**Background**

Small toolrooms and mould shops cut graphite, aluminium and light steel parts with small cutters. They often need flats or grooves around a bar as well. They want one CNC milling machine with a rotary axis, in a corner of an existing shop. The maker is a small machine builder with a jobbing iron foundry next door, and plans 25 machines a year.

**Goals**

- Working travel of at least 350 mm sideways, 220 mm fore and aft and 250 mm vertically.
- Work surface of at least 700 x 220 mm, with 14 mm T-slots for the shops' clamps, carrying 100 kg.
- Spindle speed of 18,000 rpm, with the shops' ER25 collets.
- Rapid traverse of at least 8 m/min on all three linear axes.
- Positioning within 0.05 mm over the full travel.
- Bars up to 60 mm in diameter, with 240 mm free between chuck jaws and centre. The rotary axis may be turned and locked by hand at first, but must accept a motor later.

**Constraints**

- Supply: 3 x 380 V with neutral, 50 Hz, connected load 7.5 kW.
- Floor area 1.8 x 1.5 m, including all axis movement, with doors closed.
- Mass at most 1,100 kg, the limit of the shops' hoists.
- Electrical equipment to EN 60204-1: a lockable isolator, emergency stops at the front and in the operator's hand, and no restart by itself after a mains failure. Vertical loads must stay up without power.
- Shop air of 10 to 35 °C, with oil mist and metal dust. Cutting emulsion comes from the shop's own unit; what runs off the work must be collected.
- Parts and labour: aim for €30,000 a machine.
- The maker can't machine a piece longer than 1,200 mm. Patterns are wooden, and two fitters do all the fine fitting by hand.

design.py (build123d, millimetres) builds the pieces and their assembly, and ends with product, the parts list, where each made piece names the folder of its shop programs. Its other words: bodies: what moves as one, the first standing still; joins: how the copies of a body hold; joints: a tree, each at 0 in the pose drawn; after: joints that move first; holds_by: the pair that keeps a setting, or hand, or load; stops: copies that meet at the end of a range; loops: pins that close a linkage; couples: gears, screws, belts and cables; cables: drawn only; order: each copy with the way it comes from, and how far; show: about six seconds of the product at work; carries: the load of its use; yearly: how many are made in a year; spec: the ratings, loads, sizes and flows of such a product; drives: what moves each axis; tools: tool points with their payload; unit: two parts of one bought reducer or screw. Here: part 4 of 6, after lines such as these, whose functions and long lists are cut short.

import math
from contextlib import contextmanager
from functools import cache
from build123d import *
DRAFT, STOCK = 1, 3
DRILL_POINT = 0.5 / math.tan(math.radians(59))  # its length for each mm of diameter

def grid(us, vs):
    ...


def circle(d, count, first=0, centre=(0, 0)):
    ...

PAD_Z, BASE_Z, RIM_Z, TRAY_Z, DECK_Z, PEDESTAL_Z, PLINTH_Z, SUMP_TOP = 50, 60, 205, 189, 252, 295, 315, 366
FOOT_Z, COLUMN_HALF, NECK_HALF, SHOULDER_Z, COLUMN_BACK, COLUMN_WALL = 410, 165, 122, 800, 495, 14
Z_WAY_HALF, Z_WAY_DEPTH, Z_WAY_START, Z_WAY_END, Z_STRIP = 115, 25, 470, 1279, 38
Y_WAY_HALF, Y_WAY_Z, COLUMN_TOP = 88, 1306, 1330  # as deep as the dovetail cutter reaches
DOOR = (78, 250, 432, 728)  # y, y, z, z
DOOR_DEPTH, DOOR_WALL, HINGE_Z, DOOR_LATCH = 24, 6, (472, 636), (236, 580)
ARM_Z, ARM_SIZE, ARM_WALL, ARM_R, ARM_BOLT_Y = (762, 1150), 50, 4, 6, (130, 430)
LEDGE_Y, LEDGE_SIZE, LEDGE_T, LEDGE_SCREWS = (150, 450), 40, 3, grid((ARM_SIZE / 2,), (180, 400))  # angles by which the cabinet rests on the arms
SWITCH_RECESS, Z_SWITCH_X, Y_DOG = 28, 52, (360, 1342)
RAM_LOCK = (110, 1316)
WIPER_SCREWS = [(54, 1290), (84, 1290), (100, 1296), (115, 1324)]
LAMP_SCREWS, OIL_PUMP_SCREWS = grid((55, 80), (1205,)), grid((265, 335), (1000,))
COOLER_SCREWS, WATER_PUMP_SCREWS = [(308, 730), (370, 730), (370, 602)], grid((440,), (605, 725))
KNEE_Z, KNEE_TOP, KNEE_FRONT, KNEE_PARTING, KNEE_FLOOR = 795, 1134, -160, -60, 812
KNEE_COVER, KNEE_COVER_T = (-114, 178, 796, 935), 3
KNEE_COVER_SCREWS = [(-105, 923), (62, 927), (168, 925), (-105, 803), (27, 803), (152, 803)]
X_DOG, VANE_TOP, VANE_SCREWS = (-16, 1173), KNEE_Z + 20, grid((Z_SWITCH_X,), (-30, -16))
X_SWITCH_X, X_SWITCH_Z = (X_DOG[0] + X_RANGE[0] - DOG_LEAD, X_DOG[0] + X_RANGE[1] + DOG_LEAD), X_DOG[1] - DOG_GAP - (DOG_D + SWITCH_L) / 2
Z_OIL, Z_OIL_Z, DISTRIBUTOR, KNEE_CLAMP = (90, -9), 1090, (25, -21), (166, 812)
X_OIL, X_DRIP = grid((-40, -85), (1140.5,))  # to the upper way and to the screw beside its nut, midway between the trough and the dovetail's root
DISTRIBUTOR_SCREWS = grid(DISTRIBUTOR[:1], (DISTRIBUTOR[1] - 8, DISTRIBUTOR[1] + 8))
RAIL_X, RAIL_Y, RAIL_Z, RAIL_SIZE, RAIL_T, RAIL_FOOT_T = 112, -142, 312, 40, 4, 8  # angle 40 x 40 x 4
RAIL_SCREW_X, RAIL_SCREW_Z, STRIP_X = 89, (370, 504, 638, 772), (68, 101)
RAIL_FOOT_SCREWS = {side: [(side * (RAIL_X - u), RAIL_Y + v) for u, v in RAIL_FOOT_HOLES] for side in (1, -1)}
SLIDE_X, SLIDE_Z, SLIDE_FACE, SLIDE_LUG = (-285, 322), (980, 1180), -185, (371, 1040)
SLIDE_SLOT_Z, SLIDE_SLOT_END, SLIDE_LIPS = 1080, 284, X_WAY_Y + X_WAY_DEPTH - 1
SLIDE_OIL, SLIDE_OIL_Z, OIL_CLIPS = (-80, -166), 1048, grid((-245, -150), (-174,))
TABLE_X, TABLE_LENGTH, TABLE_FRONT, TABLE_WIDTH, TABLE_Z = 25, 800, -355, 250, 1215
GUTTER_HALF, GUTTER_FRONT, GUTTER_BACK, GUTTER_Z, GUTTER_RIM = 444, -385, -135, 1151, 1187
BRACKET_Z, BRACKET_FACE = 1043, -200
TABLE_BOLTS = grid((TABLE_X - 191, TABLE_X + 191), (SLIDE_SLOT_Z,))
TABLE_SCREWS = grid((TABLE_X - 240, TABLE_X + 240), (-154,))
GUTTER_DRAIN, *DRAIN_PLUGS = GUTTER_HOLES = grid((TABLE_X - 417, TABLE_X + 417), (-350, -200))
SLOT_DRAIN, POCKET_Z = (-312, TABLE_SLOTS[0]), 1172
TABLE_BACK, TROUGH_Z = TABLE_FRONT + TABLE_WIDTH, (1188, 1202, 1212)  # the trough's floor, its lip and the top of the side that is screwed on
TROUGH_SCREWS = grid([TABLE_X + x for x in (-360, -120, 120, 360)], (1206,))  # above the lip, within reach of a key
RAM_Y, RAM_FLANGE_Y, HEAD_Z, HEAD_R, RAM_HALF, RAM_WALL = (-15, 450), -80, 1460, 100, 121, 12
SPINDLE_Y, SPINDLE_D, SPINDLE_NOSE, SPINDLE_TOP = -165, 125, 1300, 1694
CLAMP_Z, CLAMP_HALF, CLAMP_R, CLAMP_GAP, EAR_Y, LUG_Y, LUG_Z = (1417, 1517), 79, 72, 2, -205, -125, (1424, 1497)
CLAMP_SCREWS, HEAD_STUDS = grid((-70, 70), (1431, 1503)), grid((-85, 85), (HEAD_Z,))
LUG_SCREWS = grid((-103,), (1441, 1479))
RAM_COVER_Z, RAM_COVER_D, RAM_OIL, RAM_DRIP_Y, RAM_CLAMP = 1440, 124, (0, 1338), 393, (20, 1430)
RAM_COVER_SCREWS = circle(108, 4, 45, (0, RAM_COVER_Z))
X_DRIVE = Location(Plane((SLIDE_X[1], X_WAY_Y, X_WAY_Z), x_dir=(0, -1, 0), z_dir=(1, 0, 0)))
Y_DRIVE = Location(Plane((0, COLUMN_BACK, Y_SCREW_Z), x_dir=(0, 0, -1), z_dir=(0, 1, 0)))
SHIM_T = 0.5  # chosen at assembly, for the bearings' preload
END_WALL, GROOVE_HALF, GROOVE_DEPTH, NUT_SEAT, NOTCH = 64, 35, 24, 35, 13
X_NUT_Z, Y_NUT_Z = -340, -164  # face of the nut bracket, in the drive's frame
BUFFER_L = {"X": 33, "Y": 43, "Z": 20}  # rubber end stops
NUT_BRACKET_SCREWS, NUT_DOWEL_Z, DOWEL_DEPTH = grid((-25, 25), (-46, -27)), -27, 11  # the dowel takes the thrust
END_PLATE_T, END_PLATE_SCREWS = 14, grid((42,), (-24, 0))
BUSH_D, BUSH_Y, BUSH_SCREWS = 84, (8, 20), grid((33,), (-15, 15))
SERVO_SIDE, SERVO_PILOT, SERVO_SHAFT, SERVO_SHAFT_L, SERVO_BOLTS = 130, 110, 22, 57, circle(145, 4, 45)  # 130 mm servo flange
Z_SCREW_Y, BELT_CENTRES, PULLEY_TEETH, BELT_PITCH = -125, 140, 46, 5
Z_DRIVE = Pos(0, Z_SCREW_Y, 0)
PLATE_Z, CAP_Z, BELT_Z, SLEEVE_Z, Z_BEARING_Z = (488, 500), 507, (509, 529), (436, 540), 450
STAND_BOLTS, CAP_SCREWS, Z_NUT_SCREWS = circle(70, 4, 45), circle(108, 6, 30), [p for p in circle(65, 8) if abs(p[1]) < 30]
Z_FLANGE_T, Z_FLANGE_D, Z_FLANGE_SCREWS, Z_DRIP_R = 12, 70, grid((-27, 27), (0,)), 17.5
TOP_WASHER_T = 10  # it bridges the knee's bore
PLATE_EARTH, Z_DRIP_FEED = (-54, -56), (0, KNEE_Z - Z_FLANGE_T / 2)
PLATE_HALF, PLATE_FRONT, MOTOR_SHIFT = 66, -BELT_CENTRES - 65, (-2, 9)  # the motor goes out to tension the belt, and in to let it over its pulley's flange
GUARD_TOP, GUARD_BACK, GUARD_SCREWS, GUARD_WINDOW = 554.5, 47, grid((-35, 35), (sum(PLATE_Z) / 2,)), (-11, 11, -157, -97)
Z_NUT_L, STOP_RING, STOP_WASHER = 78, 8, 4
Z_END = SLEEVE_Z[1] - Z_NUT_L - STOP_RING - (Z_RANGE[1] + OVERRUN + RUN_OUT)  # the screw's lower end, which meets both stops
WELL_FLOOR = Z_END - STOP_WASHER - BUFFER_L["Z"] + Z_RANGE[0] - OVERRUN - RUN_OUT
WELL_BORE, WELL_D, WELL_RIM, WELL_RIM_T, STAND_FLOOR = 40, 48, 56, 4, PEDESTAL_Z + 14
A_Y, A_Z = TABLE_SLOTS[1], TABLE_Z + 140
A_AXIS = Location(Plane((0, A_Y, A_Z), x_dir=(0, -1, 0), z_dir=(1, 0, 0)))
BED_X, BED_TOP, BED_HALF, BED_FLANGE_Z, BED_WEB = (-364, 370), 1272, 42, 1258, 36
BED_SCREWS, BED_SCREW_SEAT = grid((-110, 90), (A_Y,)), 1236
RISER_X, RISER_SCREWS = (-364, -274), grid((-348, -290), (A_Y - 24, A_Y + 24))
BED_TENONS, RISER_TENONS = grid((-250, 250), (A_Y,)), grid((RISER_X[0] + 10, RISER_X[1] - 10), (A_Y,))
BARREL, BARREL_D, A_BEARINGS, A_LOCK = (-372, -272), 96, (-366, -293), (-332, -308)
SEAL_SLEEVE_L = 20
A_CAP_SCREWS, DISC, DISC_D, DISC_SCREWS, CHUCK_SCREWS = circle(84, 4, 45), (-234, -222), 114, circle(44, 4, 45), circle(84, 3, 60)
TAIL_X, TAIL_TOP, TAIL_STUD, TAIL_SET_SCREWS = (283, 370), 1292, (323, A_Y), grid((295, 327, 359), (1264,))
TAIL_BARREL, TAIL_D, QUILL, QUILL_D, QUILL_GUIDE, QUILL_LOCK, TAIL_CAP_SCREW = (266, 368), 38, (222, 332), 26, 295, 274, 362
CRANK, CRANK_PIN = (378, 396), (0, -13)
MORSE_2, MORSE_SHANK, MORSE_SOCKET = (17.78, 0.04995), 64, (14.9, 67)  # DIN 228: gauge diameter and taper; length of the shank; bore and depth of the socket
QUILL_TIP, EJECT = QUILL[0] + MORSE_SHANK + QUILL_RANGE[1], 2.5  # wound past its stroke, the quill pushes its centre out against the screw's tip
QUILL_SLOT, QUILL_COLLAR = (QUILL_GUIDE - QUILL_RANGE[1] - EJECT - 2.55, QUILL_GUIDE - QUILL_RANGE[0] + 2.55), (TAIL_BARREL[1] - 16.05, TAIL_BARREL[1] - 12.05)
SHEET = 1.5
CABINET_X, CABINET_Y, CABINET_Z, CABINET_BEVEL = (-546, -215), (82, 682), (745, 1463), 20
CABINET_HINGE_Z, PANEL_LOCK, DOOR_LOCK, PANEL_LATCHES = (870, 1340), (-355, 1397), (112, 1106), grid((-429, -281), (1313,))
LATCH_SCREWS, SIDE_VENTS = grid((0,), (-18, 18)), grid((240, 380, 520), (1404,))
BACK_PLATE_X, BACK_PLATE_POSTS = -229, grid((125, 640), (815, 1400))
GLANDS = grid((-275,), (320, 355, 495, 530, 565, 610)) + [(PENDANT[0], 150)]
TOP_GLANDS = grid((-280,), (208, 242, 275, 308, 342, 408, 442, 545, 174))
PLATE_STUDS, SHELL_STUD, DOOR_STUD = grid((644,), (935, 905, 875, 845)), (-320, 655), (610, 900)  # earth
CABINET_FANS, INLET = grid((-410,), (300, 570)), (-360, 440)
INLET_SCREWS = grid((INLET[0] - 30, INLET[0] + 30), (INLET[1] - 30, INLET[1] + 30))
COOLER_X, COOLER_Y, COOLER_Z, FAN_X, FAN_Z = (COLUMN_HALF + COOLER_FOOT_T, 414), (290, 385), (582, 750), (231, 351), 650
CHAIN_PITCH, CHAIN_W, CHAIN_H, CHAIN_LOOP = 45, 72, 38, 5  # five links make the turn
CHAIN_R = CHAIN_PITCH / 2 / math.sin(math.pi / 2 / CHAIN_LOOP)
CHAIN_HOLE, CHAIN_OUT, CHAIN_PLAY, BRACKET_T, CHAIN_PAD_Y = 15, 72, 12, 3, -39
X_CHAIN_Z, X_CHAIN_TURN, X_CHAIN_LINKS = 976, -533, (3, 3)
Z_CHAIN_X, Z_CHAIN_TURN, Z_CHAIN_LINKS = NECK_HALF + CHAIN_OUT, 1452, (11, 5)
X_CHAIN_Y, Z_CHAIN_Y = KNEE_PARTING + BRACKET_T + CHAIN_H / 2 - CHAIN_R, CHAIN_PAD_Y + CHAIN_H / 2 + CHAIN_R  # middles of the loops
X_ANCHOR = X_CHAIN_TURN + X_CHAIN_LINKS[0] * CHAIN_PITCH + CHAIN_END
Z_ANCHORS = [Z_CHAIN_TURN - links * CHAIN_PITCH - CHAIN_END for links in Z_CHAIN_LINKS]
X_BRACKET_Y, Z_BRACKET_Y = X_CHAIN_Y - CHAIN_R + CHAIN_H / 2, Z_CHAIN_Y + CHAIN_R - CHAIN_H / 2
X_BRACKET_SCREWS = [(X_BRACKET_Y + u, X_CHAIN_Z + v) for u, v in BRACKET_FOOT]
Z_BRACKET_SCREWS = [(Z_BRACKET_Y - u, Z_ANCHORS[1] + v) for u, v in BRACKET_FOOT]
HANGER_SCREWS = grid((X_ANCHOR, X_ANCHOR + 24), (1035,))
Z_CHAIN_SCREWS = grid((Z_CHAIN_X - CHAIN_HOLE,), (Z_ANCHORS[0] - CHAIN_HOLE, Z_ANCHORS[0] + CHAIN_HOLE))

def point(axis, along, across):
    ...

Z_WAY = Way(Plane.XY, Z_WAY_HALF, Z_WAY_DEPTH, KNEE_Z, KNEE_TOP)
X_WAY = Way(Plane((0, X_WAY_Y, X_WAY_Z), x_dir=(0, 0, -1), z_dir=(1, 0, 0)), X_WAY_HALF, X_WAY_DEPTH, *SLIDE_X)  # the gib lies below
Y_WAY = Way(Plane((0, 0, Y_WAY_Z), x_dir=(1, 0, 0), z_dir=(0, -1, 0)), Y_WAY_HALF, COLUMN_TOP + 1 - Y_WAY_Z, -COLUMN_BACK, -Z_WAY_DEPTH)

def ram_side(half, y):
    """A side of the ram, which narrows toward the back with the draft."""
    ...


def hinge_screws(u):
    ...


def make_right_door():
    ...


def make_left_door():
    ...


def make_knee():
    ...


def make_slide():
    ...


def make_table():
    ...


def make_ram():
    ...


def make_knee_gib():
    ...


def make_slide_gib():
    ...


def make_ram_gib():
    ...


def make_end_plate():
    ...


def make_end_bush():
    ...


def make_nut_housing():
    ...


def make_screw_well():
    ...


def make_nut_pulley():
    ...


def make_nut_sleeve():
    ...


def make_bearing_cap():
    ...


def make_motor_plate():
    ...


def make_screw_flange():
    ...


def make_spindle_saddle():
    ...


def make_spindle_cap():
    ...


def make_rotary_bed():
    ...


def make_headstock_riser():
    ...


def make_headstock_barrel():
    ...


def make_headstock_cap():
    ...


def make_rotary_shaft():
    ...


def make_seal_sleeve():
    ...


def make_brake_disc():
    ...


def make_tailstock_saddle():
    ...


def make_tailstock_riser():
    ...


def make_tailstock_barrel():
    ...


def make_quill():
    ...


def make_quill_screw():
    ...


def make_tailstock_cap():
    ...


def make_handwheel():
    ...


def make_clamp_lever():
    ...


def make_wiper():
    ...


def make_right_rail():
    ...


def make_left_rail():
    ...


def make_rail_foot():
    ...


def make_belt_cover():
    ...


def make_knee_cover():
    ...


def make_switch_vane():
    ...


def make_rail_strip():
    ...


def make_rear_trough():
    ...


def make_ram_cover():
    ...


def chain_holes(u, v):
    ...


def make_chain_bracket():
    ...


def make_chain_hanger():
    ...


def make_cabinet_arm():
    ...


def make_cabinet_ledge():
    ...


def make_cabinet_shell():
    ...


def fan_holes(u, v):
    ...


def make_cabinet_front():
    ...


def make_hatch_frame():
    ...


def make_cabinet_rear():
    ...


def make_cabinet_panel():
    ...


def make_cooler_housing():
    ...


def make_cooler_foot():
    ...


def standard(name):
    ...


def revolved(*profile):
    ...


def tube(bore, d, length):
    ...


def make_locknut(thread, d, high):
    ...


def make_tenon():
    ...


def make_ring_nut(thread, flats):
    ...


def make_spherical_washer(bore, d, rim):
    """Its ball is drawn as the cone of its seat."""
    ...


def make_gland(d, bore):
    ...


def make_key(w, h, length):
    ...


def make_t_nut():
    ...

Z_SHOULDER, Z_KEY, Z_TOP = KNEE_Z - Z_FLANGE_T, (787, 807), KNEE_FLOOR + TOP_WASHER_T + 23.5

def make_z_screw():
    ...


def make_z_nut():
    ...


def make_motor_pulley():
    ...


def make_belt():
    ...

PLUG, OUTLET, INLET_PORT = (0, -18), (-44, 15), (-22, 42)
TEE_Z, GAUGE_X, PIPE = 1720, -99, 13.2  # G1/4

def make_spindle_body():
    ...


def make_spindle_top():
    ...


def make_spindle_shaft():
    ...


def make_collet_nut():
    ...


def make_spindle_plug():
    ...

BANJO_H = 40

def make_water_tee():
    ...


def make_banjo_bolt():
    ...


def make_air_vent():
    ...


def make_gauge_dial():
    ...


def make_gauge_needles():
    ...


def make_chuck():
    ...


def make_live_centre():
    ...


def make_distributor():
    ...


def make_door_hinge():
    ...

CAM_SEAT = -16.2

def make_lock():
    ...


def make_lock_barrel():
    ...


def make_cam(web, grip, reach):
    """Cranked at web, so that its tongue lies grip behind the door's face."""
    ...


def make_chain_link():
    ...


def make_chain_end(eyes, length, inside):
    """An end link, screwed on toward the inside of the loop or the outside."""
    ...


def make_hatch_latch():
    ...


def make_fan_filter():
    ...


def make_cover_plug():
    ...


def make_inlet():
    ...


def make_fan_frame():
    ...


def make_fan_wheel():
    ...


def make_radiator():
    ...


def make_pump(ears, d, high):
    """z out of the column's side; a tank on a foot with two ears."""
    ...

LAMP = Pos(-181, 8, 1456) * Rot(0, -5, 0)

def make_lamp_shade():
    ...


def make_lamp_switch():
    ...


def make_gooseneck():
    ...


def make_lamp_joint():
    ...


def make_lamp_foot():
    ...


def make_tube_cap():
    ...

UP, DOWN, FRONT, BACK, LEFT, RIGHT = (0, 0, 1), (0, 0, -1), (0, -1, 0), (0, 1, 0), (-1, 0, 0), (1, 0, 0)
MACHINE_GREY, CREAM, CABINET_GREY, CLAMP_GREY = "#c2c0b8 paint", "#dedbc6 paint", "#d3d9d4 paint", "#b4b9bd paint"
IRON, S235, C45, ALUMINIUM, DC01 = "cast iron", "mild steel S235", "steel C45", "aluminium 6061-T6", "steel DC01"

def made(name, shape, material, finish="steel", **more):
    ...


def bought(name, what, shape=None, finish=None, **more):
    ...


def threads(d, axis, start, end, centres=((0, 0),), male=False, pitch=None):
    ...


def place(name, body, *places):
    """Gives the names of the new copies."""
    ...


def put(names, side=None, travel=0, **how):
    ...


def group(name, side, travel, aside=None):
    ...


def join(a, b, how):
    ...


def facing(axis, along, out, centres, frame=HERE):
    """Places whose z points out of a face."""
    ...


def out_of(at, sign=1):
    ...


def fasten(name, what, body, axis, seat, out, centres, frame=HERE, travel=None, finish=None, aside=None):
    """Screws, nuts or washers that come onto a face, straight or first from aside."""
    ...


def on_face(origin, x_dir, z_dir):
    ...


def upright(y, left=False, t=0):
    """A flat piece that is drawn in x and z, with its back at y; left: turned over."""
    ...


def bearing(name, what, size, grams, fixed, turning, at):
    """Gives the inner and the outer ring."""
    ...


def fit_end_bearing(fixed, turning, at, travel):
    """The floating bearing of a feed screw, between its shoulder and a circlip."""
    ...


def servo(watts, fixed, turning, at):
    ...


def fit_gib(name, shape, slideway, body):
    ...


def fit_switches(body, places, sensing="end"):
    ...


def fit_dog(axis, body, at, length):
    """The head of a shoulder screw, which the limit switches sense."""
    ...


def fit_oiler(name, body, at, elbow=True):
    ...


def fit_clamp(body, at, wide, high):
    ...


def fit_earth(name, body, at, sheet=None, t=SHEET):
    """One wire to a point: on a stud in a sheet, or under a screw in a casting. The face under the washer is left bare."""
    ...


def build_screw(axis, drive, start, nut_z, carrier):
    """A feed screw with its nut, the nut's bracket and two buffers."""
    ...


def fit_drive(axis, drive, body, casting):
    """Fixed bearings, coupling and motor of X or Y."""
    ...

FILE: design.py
# The column's doors swing on their hinges once the door screw is out; they stand screwed shut, and each hinge is one piece
bought("Door hinge", "cranked hinge 62 mm", make_door_hinge, "zinc steel", grams=45)
for side, name, shape in ((1, "Right door", make_right_door), (-1, "Left door", make_left_door)):
    x = side * COLUMN_HALF
    with group(name, (side, 0, 0), 50):
        put(place(made(name, shape, "aluminium A356", MACHINE_GREY), "frame", Pos(x, 0, (DOOR[2] + DOOR[3]) / 2)))
        put(place("Door hinge", "frame", *[on_face((x, DOOR[0], z), (side, 0, 0), (0, 0, side)) for z in HINGE_Z]), FRONT, 10)
        fasten("Hinge screw", "ISO7380 M4x8", "frame", "y", DOOR[0] - 2, -1, hinge_screws(x + side * 12))
    fasten("Hinge screw", "ISO7380 M4x8", "frame", "x", x + side * 2, side, hinge_screws(DOOR[0] - 15))
    fasten("Door screw", "ISO4762 M6x25", "frame", "x", x + side * (DOOR_DEPTH - 7), side, [DOOR_LATCH], travel=35)

# ---- Z drive
Z_MOTOR = Z_DRIVE * Pos(0, -BELT_CENTRES, 0)
Z_SCREW = "ball screw 32 x 10, class 5, with flanged nut"
put(place(made("Screw well", make_screw_well, C45, "blackened steel"), "frame", Z_DRIVE), UP, PEDESTAL_Z - WELL_FLOOR + 15)
bought("Z buffer", f"polyurethane buffer ring 16 x 34 x {BUFFER_L['Z']}, 95 Shore A", lambda: tube(16, 34, BUFFER_L["Z"]), "#b5541e rubber", material="TPU")
join(put(place("Z buffer", "frame", Z_DRIVE * Pos(0, 0, WELL_FLOOR)), UP, PEDESTAL_Z - WELL_FLOOR + 10), "Screw well-1", "rests")
put(place(made("Nut housing", make_nut_housing, C45), "frame", Z_DRIVE), UP, 20)
fasten("Housing bolt, thread lock", "ISO4762 M8x30", "frame", "z", STAND_FLOOR, 1, STAND_BOLTS, Z_DRIVE, 215)
with group("Z motor", UP, 220):
    put(place(made("Motor plate", make_motor_plate, S235, "#9b9e9e paint"), "frame", Z_DRIVE))
    put(servo(1000, "frame", "z motor", Z_MOTOR * on_face((0, 0, PLATE_Z[0]), FRONT, DOWN)), DOWN, 62)
    fasten("Plate bolt", "ISO4762 M8x40", "frame", "z", PLATE_Z[0] - 13, -1, SERVO_BOLTS, Z_MOTOR)
    fasten("Plate washer", "ISO7089 M8", "frame", "z", PLATE_Z[1], 1, SERVO_BOLTS, Z_MOTOR)
    fasten("Plate nut", "ISO10511 M8", "frame", "z", PLATE_Z[1] + 1.6, 1, SERVO_BOLTS, Z_MOTOR)
    fit_earth("motor plate", "frame", Z_DRIVE * on_face((*PLATE_EARTH, PLATE_Z[0]), LEFT, DOWN))
    put(place(bought("Motor pulley", "timing pulley 46-5M-20, flanged, bore 22 with keyway", make_motor_pulley, "aluminium", material=ALUMINIUM), "z motor", Z_MOTOR), UP, 48)
    top = PLATE_Z[0] + SERVO_SHAFT_L + 0.5
    put(place(bought("Shaft washer", "shaft end washer 6.6 x 28 x 3", lambda: tube(6.6, 28, 3), "steel"), "z motor", Z_MOTOR * Pos(0, 0, top)), UP, 10)
    fasten("Shaft screw, thread lock", "ISO7380 M6x16", "z motor", "z", top + 3, 1, [(0, 0)], Z_MOTOR)
with group("Z nut", UP, 210):
    put(place(made("Nut sleeve", make_nut_sleeve, C45, threads=threads(60, "z", SLEEVE_Z[0], Z_BEARING_Z - 1, male=True, pitch=2)), "z nut", Z_DRIVE))
    put(place(bought("Sleeve key", "parallel key DIN 6885-3 6 x 4 x 18", lambda: make_key(6, 4, 18), "steel"), "z nut", Z_DRIVE * Pos(27.8, 0, 489)), RIGHT, 20)
    put(place(made("Nut pulley", make_nut_pulley, C45, "blackened steel"), "z nut", Z_DRIVE), DOWN, 102)
    put(place(made("Bearing cap", make_bearing_cap, ALUMINIUM, "aluminium"), "frame", Z_DRIVE), DOWN, 75)
    put(place(bought("Cap shim", "shim ring 86 x 95 x 0.5, from a set in steps of 0.02", lambda: tube(86, 94.9, SHIM_T), "steel"), "frame", Z_DRIVE * Pos(0, 0, Z_BEARING_Z + 36)), DOWN, 55)
    for z in (Z_BEARING_Z + 18, Z_BEARING_Z):
        put(bearing("Nut bearing", "sealed angular contact ball bearing 7012 AC-2RS, greased for life, 60 x 95 x 18", (60, 95, 18), 410, "frame", "z nut", Z_DRIVE * Pos(0, 0, z)), DOWN, 55)
    bought("Sleeve locknut", "locknut KMK 12, M60x2, with its own lock", lambda: make_locknut(60, 80, 14), "blackened steel", threads=threads(60, "z", 0, 14, pitch=2))
    put(place("Sleeve locknut", "z nut", Z_DRIVE * Pos(0, 0, Z_BEARING_Z - 14)), DOWN, 20)
    put(place(bought("Z ball screw", Z_SCREW, make_z_screw, "steel", material=C45, 
                     threads=threads(24, "z", Z_TOP, KNEE_FLOOR - 3, male=True, pitch=3) + threads(8, "z", Z_END, Z_END + 18)), "knee", Z_DRIVE)
        + place(bought("Z ball nut", Z_SCREW, make_z_nut, "steel", grams=1050), "z nut", Z_DRIVE), UP, 230)
    fasten("Z nut screw", "ISO7380 M8x20", "z nut", "z", SLEEVE_Z[1] + 12, 1, Z_NUT_SCREWS, Z_DRIVE)
    # the ring is the upper end stop, and the washer lands on the buffer in the well
    put(place(bought("Stop ring", "rubber buffer ring 32 x 37 x 8", lambda: tube(32, 37, STOP_RING), "black rubber", material="rubber NBR"), "knee", Z_DRIVE * Pos(0, 0, Z_END)), DOWN, 12)
    put(place(bought("Stop washer", "shaft end washer 8.4 x 37 x 4", lambda: tube(8.4, 37, STOP_WASHER), "steel"), "knee", Z_DRIVE * Pos(0, 0, Z_END - STOP_WASHER)), DOWN, 10)
    fasten("Stop screw, thread lock", "ISO4762 M8x16", "knee", "z", Z_END - STOP_WASHER, -1, [(0, 0)], Z_DRIVE)
fasten("Cap screw", "ISO4762 M6x30", "frame", "z", CAP_Z, 1, CAP_SCREWS, Z_DRIVE)
put(place(bought("Belt", "toothed belt HTD 510-5M-20", make_belt, "black rubber", material="rubber CR"), "frame", Z_DRIVE), in_place="wound")  # laid on from above, with the motor slid in
put(place(made("Belt cover", make_belt_cover, DC01, "white paint"), "frame", Z_DRIVE), UP, 380)
fasten("Cover screw, thread lock", "ISO7380 M4x8", "frame", "y", PLATE_FRONT - SHEET, -1, GUARD_SCREWS, Z_DRIVE)
join(put(place(bought("Cover plug", "oval blanking plug 22 x 60", make_cover_plug, "black rubber", material="rubber NBR"), "frame", Z_DRIVE), UP, 10), "Belt cover-1", "press")
put(place(bought("Screw key", "parallel key DIN 6885 8 x 7 x 20", lambda: make_key(8, 7, 20), "steel"), "knee", Z_DRIVE * Pos(0, -8, Z_KEY[0]) * Rot(0, 0, -90)), FRONT, 20)

# ---- knee
with group("knee", UP, COLUMN_TOP - RAIL_Z + 20):
    put(place(made("Knee", make_knee, IRON, MACHINE_GREY), "knee"))
    with group("screw flange", DOWN, 20):
        put(place(made("Screw flange", make_screw_flange, C45, "blackened steel"), "knee", Z_DRIVE))
        fit_oiler("Z screw", "knee", Z_DRIVE * on_face(point("y", Z_FLANGE_D / 2, Z_DRIP_FEED), LEFT, BACK))
    fasten("Screw flange screw", "ISO4762 M6x14", "knee", "z", Z_SHOULDER + 6.5, -1, Z_FLANGE_SCREWS, Z_DRIVE, 25)
    fit_switches("knee", [on_face((x, KNEE_PARTING, X_SWITCH_Z), LEFT, BACK) for x in X_SWITCH_X])
    for name, feed in (("X upper", X_OIL), ("X screw", X_DRIP)):
        fit_oiler(name, "knee", on_face(point("y", KNEE_PARTING, feed), RIGHT, BACK), False)
    for name, side in (("Z right", 1), ("Z left", -1)):
        fit_oiler(name, "knee", on_face((side * Z_OIL[0], Z_OIL[1], KNEE_TOP), (-side, 0, 0), UP))
    put(place(bought("Oil distributor", "oil distributor with six metered outlets for 4 mm tube", make_distributor, "brass", grams=110), "knee", Pos(*DISTRIBUTOR, KNEE_TOP)), UP, 20)
    fasten("Distributor screw", "ISO7380 M4x20", "knee", "z", KNEE_TOP + 12, 1, DISTRIBUTOR_SCREWS)
    fit_clamp("knee", on_face(point("y", KNEE_PARTING, KNEE_CLAMP), RIGHT, BACK), 19, 10)
    put(place(made("Chain hanger", make_chain_hanger, S235, "zinc steel"), "knee", upright(KNEE_PARTING + BRACKET_T)), BACK, 10)
    fasten("Bracket screw, thread lock", "ISO7380 M5x10", "knee", "y", KNEE_PARTING + BRACKET_T, 1, HANGER_SCREWS)
    for side, name, shape in ((1, "Right rail", make_right_rail), (-1, "Left rail", make_left_rail)):
        at = Pos(side * RAIL_X, RAIL_Y, 0) * Rot(0, 0, 45 + 45 * side)
        with group(name, (side, 0, 0), 150):
            rail = put(place(made(name, shape, S235, "zinc steel"), "knee", at))
            join(put(place(made("Rail foot", make_rail_foot, S235, "zinc steel"), "knee", at), UP, 10), rail, "weld")  # fillet weld inside the angle
        fasten("Rail screw", "ISO4762 M6x16", "knee", "z", KNEE_Z - RAIL_FOOT_T, -1, RAIL_FOOT_SCREWS[side], aside=[(0, 60, 0)])
        put(place(made("Rail strip", make_rail_strip, DC01, "white paint"), "knee", upright(RAIL_Y, side < 0, 2)), FRONT, 20)
        fasten("Strip screw, thread lock", "ISO7380 M4x6", "knee", "y", RAIL_Y - 2, -1, grid((side * RAIL_SCREW_X,), RAIL_SCREW_Z))
fit_gib("Knee gib", make_knee_gib, Z_WAY, "knee")
put(place(made("Switch vane", make_switch_vane, DC01, "zinc steel"), "knee"), DOWN, 30)
fasten("Bracket screw, thread lock", "ISO7380 M5x10", "knee", "z", KNEE_Z - 2, -1, VANE_SCREWS)
bought("Top washer", f"heavy washer DIN 7349 25 x 50 x {TOP_WASHER_T}", lambda: tube(25, 50, TOP_WASHER_T), "steel")
bought("Top nut", "ISO4032 M24", finish="steel")
for name, z in (("Top washer", KNEE_FLOOR), ("Top nut", KNEE_FLOOR + TOP_WASHER_T)):
    put(place(name, "knee", Z_DRIVE * Pos(0, 0, z)), path=[[0, 0, Z_TOP + 4.5 - z], [0, -80, 0]])
put(place(made("Knee cover", make_knee_cover, S235, MACHINE_GREY), "knee", upright(KNEE_FRONT)), FRONT, 10)
fasten("Knee cover screw", "ISO4762 M5x10", "knee", "y", KNEE_FRONT - KNEE_COVER_T, -1, KNEE_COVER_SCREWS)

# ---- X slide
X_START, Y_START = SLIDE_X[0] - SLIDE_X[1], BUSH_Y[1] - COLUMN_BACK
join(*fasten("Nut dowel", "ISO2338 10x20", "knee", "x", -NUT_SEAT - 10, 1, [(0, NUT_DOWEL_Z)], X_DRIVE * Pos(0, 0, X_NUT_Z), 50, "steel"), "Knee-1", "press")
with group("X screw", FRONT, 90):
    build_screw("X", X_DRIVE, X_START, X_NUT_Z, "knee")
fasten("Nut bracket screw", "ISO4762 M6x40", "knee", "x", -5, 1, NUT_BRACKET_SCREWS, X_DRIVE * Pos(0, 0, X_NUT_Z), 70)
put(place(made("Slide", make_slide, IRON, "#8e8b86 cast iron"), "slide"), RIGHT, 760)
fit_gib("Slide gib", make_slide_gib, X_WAY, "slide")
bought("T-nut", "T-nut DIN 508 M12 x 14", make_t_nut, "blackened steel", threads=threads(12, "z", -4, -20))
for x, z in TABLE_BOLTS[::-1]:
    put(place("T-nut", "slide", on_face((x, SLIDE_FACE, z), RIGHT, FRONT)), LEFT, x - SLIDE_X[0] + 15)
fit_dog("X", "slide", *facing("y", SLIDE_LIPS, 1, [X_DOG]), 50)
fit_oiler("X lower", "slide", on_face((*SLIDE_OIL, SLIDE_Z[0]), LEFT, DOWN))
for clip in OIL_CLIPS:
    fit_clamp("slide", on_face((*clip, SLIDE_Z[0]), BACK, DOWN), 4, 4)
fit_end_bearing("slide", "x screw", X_DRIVE * Pos(0, 0, X_START - 9), 15)
put(place(made("End plate", make_end_plate, S235), "slide", X_DRIVE * Pos(0, 0, X_START)), LEFT, 110)
fasten("End plate screw", "ISO4762 M6x25", "slide", "z", X_START - END_PLATE_T, -1, END_PLATE_SCREWS, X_DRIVE)
fit_drive("X", X_DRIVE, "slide", "Slide-1")

# ---- ram
with group("ram", FRONT, 650):
    put(place(made("Ram", make_ram, IRON, "#cfccc0 paint", threads=threads(12, "y", RAM_FLANGE_Y, RAM_FLANGE_Y + 22, HEAD_STUDS)), "ram"))
    join(*fasten("Nut dowel", "ISO2338 10x20", "ram", "x", -NUT_SEAT - 10, 1, [(0, NUT_DOWEL_Z)], Y_DRIVE * Pos(0, 0, Y_NUT_Z), 50, "steel"), "Ram-1", "press")
    with group("Y screw", DOWN, 70):
        build_screw("Y", Y_DRIVE, Y_START, Y_NUT_Z, "ram")
    fasten("Nut bracket screw", "ISO4762 M6x40", "ram", "x", -5, 1, NUT_BRACKET_SCREWS, Y_DRIVE * Pos(0, 0, Y_NUT_Z), 70)
    put(place(made("Ram cover", make_ram_cover, DC01, "#cfccc0 paint"), "ram", on_face((0, RAM_Y[1], RAM_COVER_Z), RIGHT, BACK)), BACK, 10)
    fasten("Cover screw, thread lock", "ISO7380 M4x8", "ram", "y", RAM_Y[1] + 2, 1, RAM_COVER_SCREWS)
fit_gib("Ram gib", make_ram_gib, Y_WAY, "frame")
fit_dog("Y", "ram", *facing("x", ram_side(RAM_HALF, Y_DOG[0]) + 0.05, 1, [Y_DOG]), 12)
fit_oiler("Y screw", "ram", on_face(point("y", RAM_Y[1], RAM_OIL), LEFT, BACK))
fit_clamp("ram", Pos(-ram_side(HEAD_R + 2, RAM_CLAMP[0]), *RAM_CLAMP) * Rot(0, 0, -DRAFT) * on_face((0, 0, 0), UP, LEFT), 29, 12)
# the ram's lock stands open: it is screwed in on the gib only for cuts with Y at rest
with group("ram lock", RIGHT, 30):
    fasten("Ram lock", "ISO4017 M6x55", "frame", "x", 150, 1, [RAM_LOCK])
    fasten("Lock nut M6", "ISO4032 M6", "frame", "x", NECK_HALF + 5.2, -1, [RAM_LOCK], travel=35)
for side in (1, -1):
    put(place(made("Wiper", make_wiper, "stainless steel 304"), "frame", upright(Z_WAY_DEPTH, side < 0, 2)), FRONT, 120)
    fasten("Wiper screw, thread lock", "ISO7380 M4x8", "frame", "y", Z_WAY_DEPTH - 2, -1, [(side * x, z) for x, z in WIPER_SCREWS])
fit_end_bearing("frame", "y screw", Y_DRIVE * Pos(0, 0, Y_START - 9), 110)
BUSH = Y_DRIVE * Pos(0, 0, BUSH_Y[0] - COLUMN_BACK)
put(place(made("End bush", make_end_bush, S235), "frame", BUSH), FRONT, 110)
fasten("Bush screw", "ISO7380 M5x20", "frame", "z", 0, -1, BUSH_SCREWS, BUSH)
fit_drive("Y", Y_DRIVE, "frame", "Column-1")

# ---- energy chains
made("Chain bracket", make_chain_bracket, S235, "zinc steel")
put(place("Chain bracket", "slide", on_face((SLIDE_X[0], X_BRACKET_Y, X_CHAIN_Z), LEFT, DOWN)), FRONT, 70)
fasten("Bracket screw, thread lock", "ISO7380 M5x10", "slide", "x", SLIDE_X[0] - BRACKET_T, -1, X_BRACKET_SCREWS)
put(place("Chain bracket", "frame", on_face((NECK_HALF, Z_BRACKET_Y, Z_ANCHORS[1]), RIGHT, DOWN)), RIGHT, 30)
fasten("Bracket screw, thread lock", "ISO7380 M5x10", "frame", "x", NECK_HALF + BRACKET_T, 1, Z_BRACKET_SCREWS)
CHAIN_JOINTS, CHAIN_LOOPS, CHAIN_WAYS = [], [], {}


def fit_chain(axis, frame, links, bodies, ends):
    """An energy chain: x along its strands from the turn, y across the loop. links: those in each strand."""
    what, black, bend = f"energy chain 28 x 58, pitch 45, R 73, {sum(links) + CHAIN_LOOP} links, with end links", "#2c2c2c plastic", 180 / CHAIN_LOOP
    pivots = ([(k * CHAIN_PITCH, CHAIN_R) for k in range(links[0], 0, -1)] + circle(2 * CHAIN_R, 2 * CHAIN_LOOP, 90)[:CHAIN_LOOP + 1]
              + [(k * CHAIN_PITCH, -CHAIN_R) for k in range(1, links[1] + 1)])
    turns = [180] * links[0] + [180 + bend * (k + 0.5) for k in range(CHAIN_LOOP)] + [360] * (links[1] + 1)
    places = [frame * Pos(*pivot) * Rot(0, 0, turn) for pivot, turn in zip(pivots, turns)]
    carriers = [bodies[0]] + [f"{axis} link {k}" for k in range(1, len(places))] + [bodies[1]]
    start = place(bought(f"{axis} chain start", what, lambda: make_chain_end(False, *ends[0]), black, material="PA6-GF30"), bodies[0], places[0])
    end = place(bought(f"{axis} chain end", what, lambda: make_chain_end(True, *ends[1]), black, material="PA6-GF30"), bodies[1], places[-1])
    link = bought(f"{axis} chain link", what, make_chain_link, black, material="PA6-GF30")
    names = start + [place(link, body, at)[0] for body, at in zip(carriers[1:-1], places)] + end
    for k in range(len(places) - 1, 0, -1):
        bent = turns[k] - turns[k - 1]
        CHAIN_JOINTS.append({"name": carriers[k], "type": "hinge", "on": carriers[k + 1], "moves": carriers[k], "at": list(places[k].position), "axis": out_of(frame, -1),
                             "range": [-bent - CHAIN_PLAY, bend - bent + CHAIN_PLAY], "slack" if carriers[k + 1] == "frame" else "limp": True})  # all are links of a chain
    CHAIN_LOOPS.append({"between": carriers[:2], "at": list(places[0].position), "axis": out_of(frame)})
    along = [-ends[0][0]] + [CHAIN_PITCH / 2] * (len(places) - 1) + [ends[1][0]]
    CHAIN_WAYS[axis] = [(body, at * Pos(x, 0, 0)) for body, at, x in zip(carriers, places[:1] + places, along)]
    for every_other in (names[0::2], names[1::2]):
        put(every_other, in_place="opened")


fit_chain("X", Pos(X_CHAIN_TURN, X_CHAIN_Y, X_CHAIN_Z), X_CHAIN_LINKS, ("knee", "slide"), ((66, True), (103, True)))
fit_chain("Z", on_face((Z_CHAIN_X, Z_CHAIN_Y, Z_CHAIN_TURN), DOWN, LEFT), Z_CHAIN_LINKS, ("knee", "frame"), ((66, False), (66, True)))
for body, face, out, centres in (("knee", KNEE_PARTING + BRACKET_T, 1, chain_holes(X_ANCHOR, X_CHAIN_Z)), ("slide", X_BRACKET_Y, -1, chain_holes(X_ANCHOR, X_CHAIN_Z)),
                                 ("frame", Z_BRACKET_Y, 1, chain_holes(Z_CHAIN_X, Z_ANCHORS[1]))):
    fasten("Chain bolt", "ISO7380 M5x16", body, "y", face + 6 * out, out, centres)
    fasten("Chain nut", "ISO10511 M5", body, "y", face - BRACKET_T * out, -out, centres, travel=10)
fasten("Chain screw, thread lock", "ISO7380 M5x12", "knee", "y", CHAIN_PAD_Y + 6, 1, Z_CHAIN_SCREWS)

# ---- table
with group("table", FRONT, 130):
    put(place(made("Table", make_table, IRON, CREAM), "slide"))
    put(place(made("Rear trough", make_rear_trough, "stainless steel 304"), "slide"), BACK, 60)  # bedded in sealant
    fasten("Trough screw", "ISO7380 M5x8", "slide", "y", TABLE_BACK + SHEET, 1, TROUGH_SCREWS)
bought("Table washer", "spherical washer DIN 6319 C 13", lambda: make_spherical_washer(13, 24, 1.1), "blackened steel")
put(place("Table washer", "slide", *facing("y", BRACKET_FACE + DRILL_POINT, -1, TABLE_BOLTS)), FRONT, 200)
fasten("Table bolt", "ISO4762 M12x35", "slide", "y", BRACKET_FACE + DRILL_POINT - 1.1, -1, TABLE_BOLTS, travel=200)
put(place("Drain plug", "slide", *facing("z", GUTTER_Z - 2, -1, DRAIN_PLUGS)), DOWN, 15)
fasten("Table screw", "ISO4762 M10x35", "slide", "z", TABLE_Z - 14, 1, TABLE_SCREWS, travel=52)
bought("Drain nipple", "hose nipple M12 for 16 mm hose", lambda: revolved((8, 9), (12, 9), (12, 0), (20, 0), (20, -5), (16, -5), (16, -18), (14, -22), (8, -22)), "brass", threads=threads(12, "z", 0, 9, male=True))
DRAINS = [(*GUTTER_DRAIN, GUTTER_Z), (*SLOT_DRAIN, POCKET_Z)]
put(place("Drain nipple", "slide", *[Pos(*drain) for drain in DRAINS]), DOWN, 15)
for (x, y), side in zip(BED_SCREWS, (LEFT, RIGHT)):
    put(place("T-nut", "slide", Pos(x, y, TABLE_Z)), side, 250)

# ---- rotary axis
with group("rotary axis", UP, 60):
    put(place(made("Rotary bed", make_rotary_bed, IRON, "#8a8a8c cast iron"), "slide"))
    bought("Tenon", "locating pin with shank 10 r6 and head 14 f7, for a 14 mm T-slot", make_tenon, "steel")
    for at in facing("z", TABLE_Z, -1, BED_TENONS):
        join(put(place("Tenon", "slide", at), DOWN, 15), "Rotary bed-1", "press")
    with group("headstock", UP, 30):
        put(place(made("Headstock riser", make_headstock_riser, S235), "slide"))
        join(put(place(made("Headstock barrel", make_headstock_barrel, S235), "slide", A_AXIS), UP, 30), "Headstock riser-1", "weld")  # two fillet welds
        for at in facing("z", BED_TOP, -1, RISER_TENONS):
            join(put(place("Tenon", "slide", at), DOWN, 15), "Headstock riser-1", "press")
        made("Headstock cap", make_headstock_cap, S235)
        bought("Shaft seal", "radial shaft seal 48 x 62 x 7", lambda: revolved((47, 4), (47, 7), (62, 7), (62, 0), (58, 0), (58, 4)), "black rubber", material="rubber NBR")
        TAPER = "taper roller bearing 32008, 40 x 68 x 19"
        for z, sign, side in ((A_BEARINGS[1], 1, RIGHT), (A_BEARINGS[0], -1, LEFT)):
            put(bearing("Rotary bearing", TAPER, (40, 68, 19), 270, "slide", "rotary", A_AXIS * Pos(0, 0, z)), side, 30)
            at = A_AXIS * on_face((0, 0, BARREL[sign > 0]), (1, 0, 0), (0, 0, sign))
            with group(f"cap {sign + 1}", side, 10):
                cap = put(place("Headstock cap", "slide", at))
                join(put(place("Shaft seal", "slide", at * Pos(0, 0, 1)), out_of(at, -1), 12), cap, "press")
            fasten("Headstock screw, thread lock", "ISO4762 M4x10", "slide", "z", 2.5, 1, A_CAP_SCREWS, at, 24)
        put(place(made("Rotary shaft", make_rotary_shaft, C45, threads=threads(40, "z", -397, -383, male=True, pitch=1.5)), "rotary", A_AXIS), RIGHT, 180)
        put(place(made("Seal sleeve", make_seal_sleeve, C45), "rotary", A_AXIS * Pos(0, 0, A_BEARINGS[0] - SEAL_SLEEVE_L)), LEFT, 70)
        bought("Rotary locknut, thread lock", "slotted nut DIN 70852 M40x1.5", lambda: make_locknut(40, 56, 8), "steel", threads=threads(40, "z", 0, 8, pitch=1.5))  # sets the bearings' preload
        put(place("Rotary locknut, thread lock", "rotary", A_AXIS * Pos(0, 0, A_BEARINGS[0] - SEAL_SLEEVE_L - 8)), LEFT, 50)
        put(place(made("Brake disc", make_brake_disc, C45), "rotary", A_AXIS), RIGHT, 15)
        fasten("Disc screw", "ISO4762 M6x16", "rotary", "z", DISC[1] - 4.5, 1, DISC_SCREWS, A_AXIS, 26)
        put(place(bought("Chuck", "three-jaw scroll chuck 100 mm, front mounting", make_chuck, "#77756f steel", grams=3000), "rotary", A_AXIS), RIGHT, 10)
        fasten("Chuck screw", "ISO4762 M8x55", "rotary", "z", DISC[1] + 45, 1, CHUCK_SCREWS, A_AXIS, 70)
        bought("Shaft lock screw", "socket screw M8x30 with brass tip", lambda: standard("ISO4762 M8x30"), "steel", threads=threads(8, "z", 0, -30, male=True))
        put(place("Shaft lock screw", "slide", *[Pos(x, A_Y, A_Z + 50) for x in A_LOCK]), UP, 35)
    fasten("Riser screw", "ISO4762 M8x50", "slide", "z", TABLE_Z + 20, -1, RISER_SCREWS, travel=74)
    with group("tailstock", RIGHT, 270):
        put(place(made("Tailstock saddle", make_tailstock_saddle, S235), "slide"))
        join(put(place(made("Tailstock riser", make_tailstock_riser, S235), "slide"), UP, 20), "Tailstock saddle-1", "weld")
        join(put(place(made("Tailstock barrel", make_tailstock_barrel, S235), "slide", A_AXIS), UP, 20), "Tailstock riser-1", "weld")
        put(place(bought("Tailstock nut", "ISO4032 M12", finish="steel"), "slide", Pos(*TAIL_STUD, TAIL_TOP)), FRONT, 60)
        put(place(bought("Tailstock stud", "ROD M12x50", finish="steel"), "slide", Pos(*TAIL_STUD, BED_TOP + 32)), DOWN, 55)
        put(place("T-nut", "slide", Pos(*TAIL_STUD, BED_TOP)), DOWN, 25)
        put(place(made("Quill", make_quill, C45, threads=threads(10, "z", QUILL[1], QUILL[1] - 20)), "quill", A_AXIS), LEFT, 70)
        fasten("Guide screw, thread lock", "ISO4026 M5x8", "slide", "x", -18.8, -1, [(0, QUILL_GUIDE)], A_AXIS)
        put(place(made("Quill screw", make_quill_screw, C45, threads=threads(10, "z", QUILL_TIP, QUILL_COLLAR[0] - 3, male=True)), "crank", A_AXIS), RIGHT, 76)
        put(place(made("Tailstock cap", make_tailstock_cap, S235), "slide", A_AXIS), RIGHT, 42)
        for side in (1, -1):
            fasten("Tailstock screw", "ISO7380 M4x12", "slide", "x", side * TAIL_D / 2, side, [(0, TAIL_CAP_SCREW)], A_AXIS, finish="steel")
        put(place(made("Handwheel", make_handwheel, S235), "crank", A_AXIS), RIGHT, 20)
        fasten("Handwheel screw", "ISO4026 M5x12", "crank", "y", 16, 1, [(0, CRANK[0] + 5.5)], A_AXIS, 18)
        bought("Crank pin", "grooved pin ISO 8741 6 x 32", lambda: standard("ISO2338 6x32"), "steel")
        join(put(place("Crank pin", "crank", A_AXIS * Pos(*CRANK_PIN, CRANK[1] - 10)), RIGHT, 14), "Handwheel-1", "press")
        put(place(made("Clamp lever", make_clamp_lever, "alloy steel 42CrMo4", threads=threads(6, "z", 0, 9, male=True)), "slide", Pos(QUILL_LOCK, A_Y, A_Z + QUILL_D / 2 - 0.02)), UP, 12)
        join(put(place(bought("Live centre", "live centre 60 degrees, Morse 2", make_live_centre, "steel", grams=800), "quill", A_AXIS), LEFT, MORSE_SHANK + 5), "Quill-1", "press")  # held by its Morse taper
    fasten("Saddle screw", "ISO4026 M5x8", "slide", "y", A_Y - BED_HALF - 8, -1, TAIL_SET_SCREWS, finish="steel")
fasten("Bed screw", "ISO4762 M12x40", "slide", "z", BED_SCREW_SEAT, 1, BED_SCREWS[1:], travel=80)
fasten("Bed screw", "ISO4762 M12x40", "slide", "z", BED_SCREW_SEAT, 1, BED_SCREWS[:1], travel=80)

# ---- spindle
SPINDLE, HEAD = "water-cooled motor spindle 4.5 kW 380 V 18000 rpm, 125 mm, ER25", Pos(0, SPINDLE_Y, 0)
fasten("Head stud", "ROD M12x80", "ram", "y", RAM_FLANGE_Y - 62, -1, HEAD_STUDS, travel=22, finish="steel")
put(place(made("Spindle saddle", make_spindle_saddle, ALUMINIUM, CLAMP_GREY), "ram"), FRONT, 70)
fasten("Head washer", "ISO7089 M12", "ram", "y", LUG_Y, -1, HEAD_STUDS, travel=45)
fasten("Head nut", "ISO4032 M12", "ram", "y", LUG_Y - 2.5, -1, HEAD_STUDS, travel=45)
for side in (1, -1):
    fasten("Lug screw, thread lock", "ISO7380 M6x8", "ram", "x", side * HEAD_R, side, LUG_SCREWS, finish=CLAMP_GREY)
put(place(bought("Spindle body", SPINDLE, make_spindle_body, "stainless steel", grams=10500), "ram", HEAD)
    + place(bought("Spindle top", SPINDLE, make_spindle_top, "black paint", grams=1400, threads=threads(PIPE, "z", SPINDLE_TOP, SPINDLE_TOP - 12, [OUTLET, INLET_PORT], pitch=1.337)
                   + threads(24, "z", SPINDLE_TOP + 24, SPINDLE_TOP + 14, [PLUG], male=True, pitch=1)), "ram", HEAD)
    + place(bought("Spindle nose", SPINDLE, lambda: revolved((35.4, 1358), (90, 1358), (94, 1360), (94, 1372), (35.4, 1372)), "black paint", grams=500), "ram", HEAD)
    + place(bought("Spindle stator", SPINDLE, lambda: tube(57.8, 102, 160), "copper", grams=6000), "ram", HEAD * Pos(0, 0, 1446))
    + place(bought("Spindle nose bearing", SPINDLE, lambda: tube(35.04, 62, 28), "steel", grams=300), "ram", HEAD * Pos(0, 0, 1372), HEAD * Pos(0, 0, 1411))
    + place(bought("Spindle tail bearing", SPINDLE, lambda: tube(25.04, 47, 24), "steel", grams=160), "ram", HEAD * Pos(0, 0, 1614.05))
    + place(bought("Spindle rotor", SPINDLE, make_spindle_shaft, "steel", grams=3700, threads=threads(32, "z", 1306, 1322, male=True, pitch=1.5)), "spindle", HEAD), FRONT, 110)
join(put(place(made("Spindle cap", make_spindle_cap, ALUMINIUM, CLAMP_GREY), "ram"), FRONT, 70), "Spindle body-1", "clamp")
fasten("Clamp screw", "ISO4762 M8x50", "ram", "y", EAR_Y + 6, -1, CLAMP_SCREWS, travel=60)
put(place(bought("Collet nut", "collet nut ER25 with 8 mm collet", make_collet_nut, "blackened steel", threads=threads(32, "z", SPINDLE_NOSE + 20, SPINDLE_NOSE + 5, pitch=1.5)), "spindle", HEAD),
    path=[[0, 0, -39], [0, 60, 0]])
TOP = HEAD * Pos(0, 0, SPINDLE_TOP)
bought("Spindle plug", "keyed circular plug with coupling ring M24x1, 4 poles 25 A 500 V", make_spindle_plug, "black plastic", grams=110, threads=threads(24, "z", 0, 10, pitch=1))
put(place("Spindle plug", "ram", TOP * Pos(*PLUG, 14)), UP, 15)
bought("Water tee", "banjo G1/4 with gauge port and hose spigot, with two sealing rings", make_water_tee, "#9c9884 steel", grams=170,
       threads=threads(PIPE, "y", -14, -4, [(GAUGE_X - OUTLET[0], TEE_Z - SPINDLE_TOP)], pitch=1.337))
put(place("Water tee", "ram", TOP * Pos(*OUTLET)), UP, 15)
bought("Banjo bolt", "hollow bolt G1/4 with a port G1/4 in its head", make_banjo_bolt, "#9c9884 steel", grams=50,
       threads=threads(PIPE, "z", 0, -10, male=True, pitch=1.337) + threads(PIPE, "z", BANJO_H + 12, BANJO_H + 2, pitch=1.337))
put(place("Banjo bolt", "ram", TOP * Pos(*OUTLET)), UP, BANJO_H + 15)
put(place(bought("Air vent", "automatic air vent G1/4", make_air_vent, "brass", grams=130, threads=threads(PIPE, "z", 0, -9, male=True, pitch=1.337)), "ram", TOP * Pos(*OUTLET, BANJO_H + 12)), UP, 15)
bought("Water nipple", "hose nipple G1/4 for 8 mm tube", lambda: revolved((5, -10), (PIPE, -10), (PIPE, 0), (17, 0), (17, 14), (12, 18), (5, 18)), "nickel", threads=threads(PIPE, "z", 0, -10, male=True, pitch=1.337))
put(place("Water nipple", "ram", TOP * Pos(*INLET_PORT)), UP, 15)
GAUGE, DIAL = "thermomanometer 74 mm, 6 bar 120 C, rear stem G1/4", on_face((GAUGE_X, SPINDLE_Y + OUTLET[1] - 14, TEE_Z), RIGHT, FRONT)
put(place(bought("Gauge", GAUGE, lambda: revolved((0, -8), (PIPE, -8), (PIPE, 0), (20, 0), (20, 4), (70, 4), (70, 22), (74, 22), (74, 32, 2), (66, 32), (66, 27), (0, 27)), "chrome", grams=140,
                 threads=threads(PIPE, "z", 0, -8, male=True, pitch=1.337)), "ram", DIAL)
    + place(bought("Gauge dial", GAUGE, make_gauge_dial, "white plastic", grams=10), "ram", DIAL)
    + place(bought("Gauge needle", GAUGE, make_gauge_needles, "#d8402a plastic", grams=1), "ram", DIAL), FRONT, 15)
join("Gauge dial-1", "Gauge-1", "press")
join("Gauge needle-1", "Gauge dial-1", "press")

# ---- cooler, pumps, lamp
FAN = "axial fan 120 x 25, 24 V 3 W"


def fan(at):
    return (place(bought("Fan frame", FAN, make_fan_frame, "#9a9c9c plastic", grams=110), "frame", at)
            + place(bought("Fan wheel", FAN, make_fan_wheel, "#b08f4c plastic", grams=50), "frame", at))


with group("cooler", RIGHT, 60):
    put(place(made("Cooler housing", make_cooler_housing, DC01, "#a4a8ac paint"), "frame"))
    join(put(place(made("Cooler foot", make_cooler_foot, S235, "#a4a8ac paint"), "frame", on_face((COLUMN_HALF, 0, 0), BACK, RIGHT)), LEFT, 10), "Cooler housing-1", "weld")  # stitched fillet welds
    put(place(bought("Radiator", "radiator 240 x 120 x 45", make_radiator, "black paint", grams=900,
                     threads=threads(4, "y", COOLER_Y[0] + SHEET, COOLER_Y[0] + SHEET + 12, [p for x in FAN_X for p in fan_holes(x, FAN_Z)])), "frame"), RIGHT, 260)
    for x in FAN_X:
        put(fan(on_face((x, COOLER_Y[0], FAN_Z), RIGHT, FRONT)), FRONT, 20)
        fasten("Fan screw", "ISO7380 M4x35", "frame", "y", COOLER_Y[0] - 25, -1, fan_holes(x, FAN_Z), finish="zinc steel")
fasten("Cooler screw", "ISO7380 M5x10", "frame", "x", COOLER_X[0], 1, COOLER_SCREWS, travel=265)
WATER_PUMP, OIL_PUMP = on_face((COLUMN_HALF, 440, 665), BACK, RIGHT), on_face((NECK_HALF, 300, 1000), BACK, RIGHT)
put(place(bought("Water pump", "circulating pump 24 V 20 W with tank", lambda: make_pump((0, 60), 62, 90), "black plastic", grams=650), "frame", WATER_PUMP), RIGHT, 20)
fasten("Pump screw", "ISO7380 M5x10", "frame", "x", COLUMN_HALF + 4, 1, WATER_PUMP_SCREWS)
put(place(bought("Oil pump", "hand oil pump 0.25 l with metering manifold", lambda: make_pump((35, 0), 52, 120), "brass", grams=700), "frame", OIL_PUMP), RIGHT, 20)
fasten("Pump screw", "ISO7380 M5x10", "frame", "x", NECK_HALF + 4, 1, OIL_PUMP_SCREWS)
MACHINE_LAMP = "gooseneck machine lamp 24 V 40 W"
put(place(bought("Lamp foot", MACHINE_LAMP, make_lamp_foot, "black paint", grams=200), "frame")
    + place(bought("Gooseneck", MACHINE_LAMP, make_gooseneck, "#a8a48c steel", grams=200), "frame")
    + place(bought("Lamp joint", MACHINE_LAMP, make_lamp_joint, "black paint", grams=40), "frame")
    + place(bought("Lamp shade", MACHINE_LAMP, make_lamp_shade, "black paint", inside="white paint", grams=300), "frame", LAMP)
    + place(bought("Lamp switch", MACHINE_LAMP, make_lamp_switch, "brass", grams=15), "frame", LAMP)
    + place(bought("Lamp bulb", MACHINE_LAMP, lambda: revolved((0, 22), (56, 22, 26), (56, 66, 20), (27, 88), (27, 108), (0, 108)), "white plastic", grams=30), "frame", LAMP), LEFT, 60)
fasten("Lamp screw", "ISO7380 M5x12", "frame", "x", -NECK_HALF - 5, -1, LAMP_SCREWS)

# ---- cabinet
made("Cabinet arm", make_cabinet_arm, S235, "#a4a8ac paint")
for z in ARM_Z:
    at = Pos(-COLUMN_HALF - ARM_SIZE / 2, 0, z)
    arm = put(place("Cabinet arm", "frame", at), LEFT, 60)
    join(put(place(bought("Tube cap", "tube plug 50 x 50", make_tube_cap, "#a4a8ac plastic", material="LDPE"), "frame", at * Pos(0, CABINET_Y[0], 0)), FRONT, 16), arm, "press")  # it grips by ribs
    fasten("Arm bolt, thread lock", "ISO4762 M8x16", "frame", "x", -COLUMN_HALF - ARM_WALL, -1, grid(ARM_BOLT_Y, (z,)), travel=ARM_SIZE + 18)
LEDGES = [Pos(CABINET_X[1], 0, z + ARM_SIZE / 2) for z in ARM_Z]


def fit_lock(cam, fixed, turning, at, *cranked):
    what = "cam lock 19 mm, quarter turn, with key"
    put(place(bought("Lock", what, make_lock, "chrome", threads=threads(19, "z", 0, -16, male=True, pitch=1)), fixed, at)
        + place(bought("Lock barrel", what, make_lock_barrel, "chrome", threads=threads(5, "z", CAM_SEAT - 1.8, CAM_SEAT + 8)), turning, at), out_of(at), 22)
    bought("Lock nut", "nut of the cam lock M19x1", lambda: make_ring_nut(19, 22), "zinc steel", threads=threads(19, "z", 0, 4, pitch=1))
    put(place("Lock nut", fixed, *facing("z", -SHEET, -1, [(0, 0)], at)), out_of(at, -1), 22)
    put(place(bought(cam, f"cranked cam for a grip of {cranked[1]:g} mm", lambda: make_cam(*cranked), "zinc steel"), turning, at), out_of(at, -1), 20)
    fasten("Cam screw, thread lock", "ISO7380 M5x8", turning, "z", CAM_SEAT - 2, -1, [(0, 0)], at)


with group("cabinet", LEFT, 50):
    put(place(made("Cabinet shell", make_cabinet_shell, DC01, CABINET_GREY), "frame"))
    for post in place(bought("Plate standoff", "STANDOFF M5x12", finish="zinc steel"), "frame", *facing("x", CABINET_X[1], -1, BACK_PLATE_POSTS)):
        join(put([post], RIGHT, 15), "Cabinet shell-1", "press")
    with group("front wall", FRONT, 30):
        put(place(made("Cabinet front", make_cabinet_front, DC01, CABINET_GREY), "frame", upright(CABINET_Y[0] + SHEET)))
        join(put(place(made("Hatch frame", make_hatch_frame, DC01, CABINET_GREY), "frame", upright(CABINET_Y[0] + 2 * SHEET)), BACK, 10), "Cabinet front-1", "weld")  # spot welds
    join("Cabinet front-1", "Cabinet shell-1", "weld")  # stitched corner welds
    join(put(place(made("Cabinet rear", make_cabinet_rear, DC01, CABINET_GREY), "frame", upright(CABINET_Y[1])), BACK, 10), "Cabinet shell-1", "weld")
    for at in LEDGES:
        join(put(place(made("Cabinet ledge", make_cabinet_ledge, S235, CABINET_GREY), "frame", at), RIGHT, 10), "Cabinet shell-1", "weld")  # stitched fillet welds
    fit_earth("shell", "frame", on_face((*SHELL_STUD, CABINET_Z[0] + SHEET), RIGHT, UP), "Cabinet shell-1")
    # The hatch tilts out once its lock is turned and both latches are drawn; it stands locked
    put(place(made("Cabinet panel", make_cabinet_panel, DC01, CABINET_GREY), "frame", upright(CABINET_Y[0] + SHEET)), path=[[0, -13, 13], [0, -20, 0]])
    fit_lock("Hatch cam", "frame", "frame", on_face(point("y", CABINET_Y[0], PANEL_LOCK), UP, FRONT), 16, 2 * SHEET, 32)
    bought("Hatch latch", "sprung slide latch 22 x 24", make_hatch_latch, "#b9beba plastic", grams=12, threads=threads(3, "z", -SHEET, -SHEET - 8, LATCH_SCREWS))
    for centre, edge in zip(PANEL_LATCHES, (LEFT, RIGHT)):
        at = on_face(point("y", CABINET_Y[0], centre), edge, FRONT)
        put(place("Hatch latch", "frame", at), BACK, 15)
        fasten("Latch screw", "ISO7380 M3x6", "frame", "z", 0, 1, LATCH_SCREWS, at, finish="zinc steel")
    for z, out, centres, d, grips in ((CABINET_Z[0], -1, GLANDS, 12, (3, 6.5)), (CABINET_Z[1], 1, TOP_GLANDS, 20, (6, 13))):
        gland = bought(f"Gland M{d}", f"cable gland M{d}x1.5 for {grips[0]} to {grips[1]} mm", lambda d=d, bore=grips[1]: make_gland(d, bore), "black plastic", material="PA6",
                       threads=threads(d, "z", 0, -7, male=True, pitch=1.5))
        nut = bought(f"Gland nut M{d}", f"gland locknut M{d}x1.5", lambda d=d: make_ring_nut(d, d + 4), "black plastic", material="PA6", threads=threads(d, "z", 0, 4, pitch=1.5))
        put(place(gland, "frame", *facing("z", z, out, centres)), (0, 0, out), 12)
        put(place(nut, "frame", *facing("z", z - out * SHEET, -out, centres)), path=[[0, 0, -out * 70], [-320, 0, 0]])
    put(place(bought("Mains inlet", "appliance inlet IEC 60309, 3P+N+E 32 A 400 V", make_inlet, "#a82820 plastic", grams=220), "frame", on_face((*INLET, CABINET_Z[0]), RIGHT, DOWN)), DOWN, 20)
    fasten("Inlet screw", "ISO7380 M5x12", "frame", "z", CABINET_Z[0] - 4, -1, INLET_SCREWS)
    fasten("Inlet nut", "ISO10511 M5", "frame", "z", CABINET_Z[0] + SHEET, 1, INLET_SCREWS)
    for centre in CABINET_FANS:  # they blow in; the air leaves behind the inverter and under the roof
        put(fan(Pos(*centre, CABINET_Z[0] + SHEET)), UP, 60)
        put(place(bought("Fan filter", "fan filter 120 mm with mat G3", make_fan_filter, "black plastic", grams=45), "frame", on_face((*centre, CABINET_Z[0]), RIGHT, DOWN)), DOWN, 10)
        fasten("Filter screw", "ISO7380 M4x40", "frame", "z", CABINET_Z[0] - 6, -1, fan_holes(*centre), finish="zinc steel")
        fasten("Fan nut", "ISO10511 M4", "frame", "z", CABINET_Z[0] + SHEET + 25, 1, fan_holes(*centre))
for at in LEDGES:
    put(place(bought("Ledge washer", "large washer ISO 7093 5.3 x 15 x 1.2", lambda: tube(5.3, 15, 1.2), "zinc steel"), "frame", *facing("z", LEDGE_T, 1, LEDGE_SCREWS, at)), UP, 45)
    fasten("Ledge screw, thread lock", "ISO4762 M5x10", "frame", "z", LEDGE_T + 1.2, 1, LEDGE_SCREWS, at, 50)
SWITCHGEAR = {"Servo drive": ("AC servo drive 1 kW 230 V 6 A, 18 A peak, +-10 V input, brake output and braking resistor", "#3a3c40 plastic", 1500),
              "Spindle inverter": ("frequency inverter 5.5 kW 380 V 13 A, with DC braking", "#2e3034 plastic", 3200), "Line filter": ("line filter 3P+N 380 V 30 A", "aluminium", 700),
              "Power supply": ("power supply 230 V to 24 V 10 A with four fused outputs", "aluminium", 950), "Computer": ("fanless computer 24 V 30 W", "black paint", 900),
              "Breaker": ("circuit breaker 3P+N C25, with rail clip", "white plastic", 460), "Drive breaker": ("circuit breaker 3 poles C10, with rail clip", "white plastic", 350),
              "Control breaker": ("circuit breaker 1P+N C6, with rail clip", "white plastic", 240), "Neutral block": ("neutral terminal block 7 x 6 mm2 63 A, with rail clip", "#1f6fd0 plastic", 40),
              "Contactor": ("contactor 3 poles 32 A with mirror contact, coil 24 V 4 W, with rail clip", "#55585c plastic", 520),
              "Safety relay": ("two-channel safety relay 24 V 4 W with monitored reset, two instant and two delayed contacts 6 A, with rail clip", "#e3c21c plastic", 240)}


def on_plate(y, z, lift=0):
    return on_face((BACK_PLATE_X - lift, y, z), FRONT, LEFT)
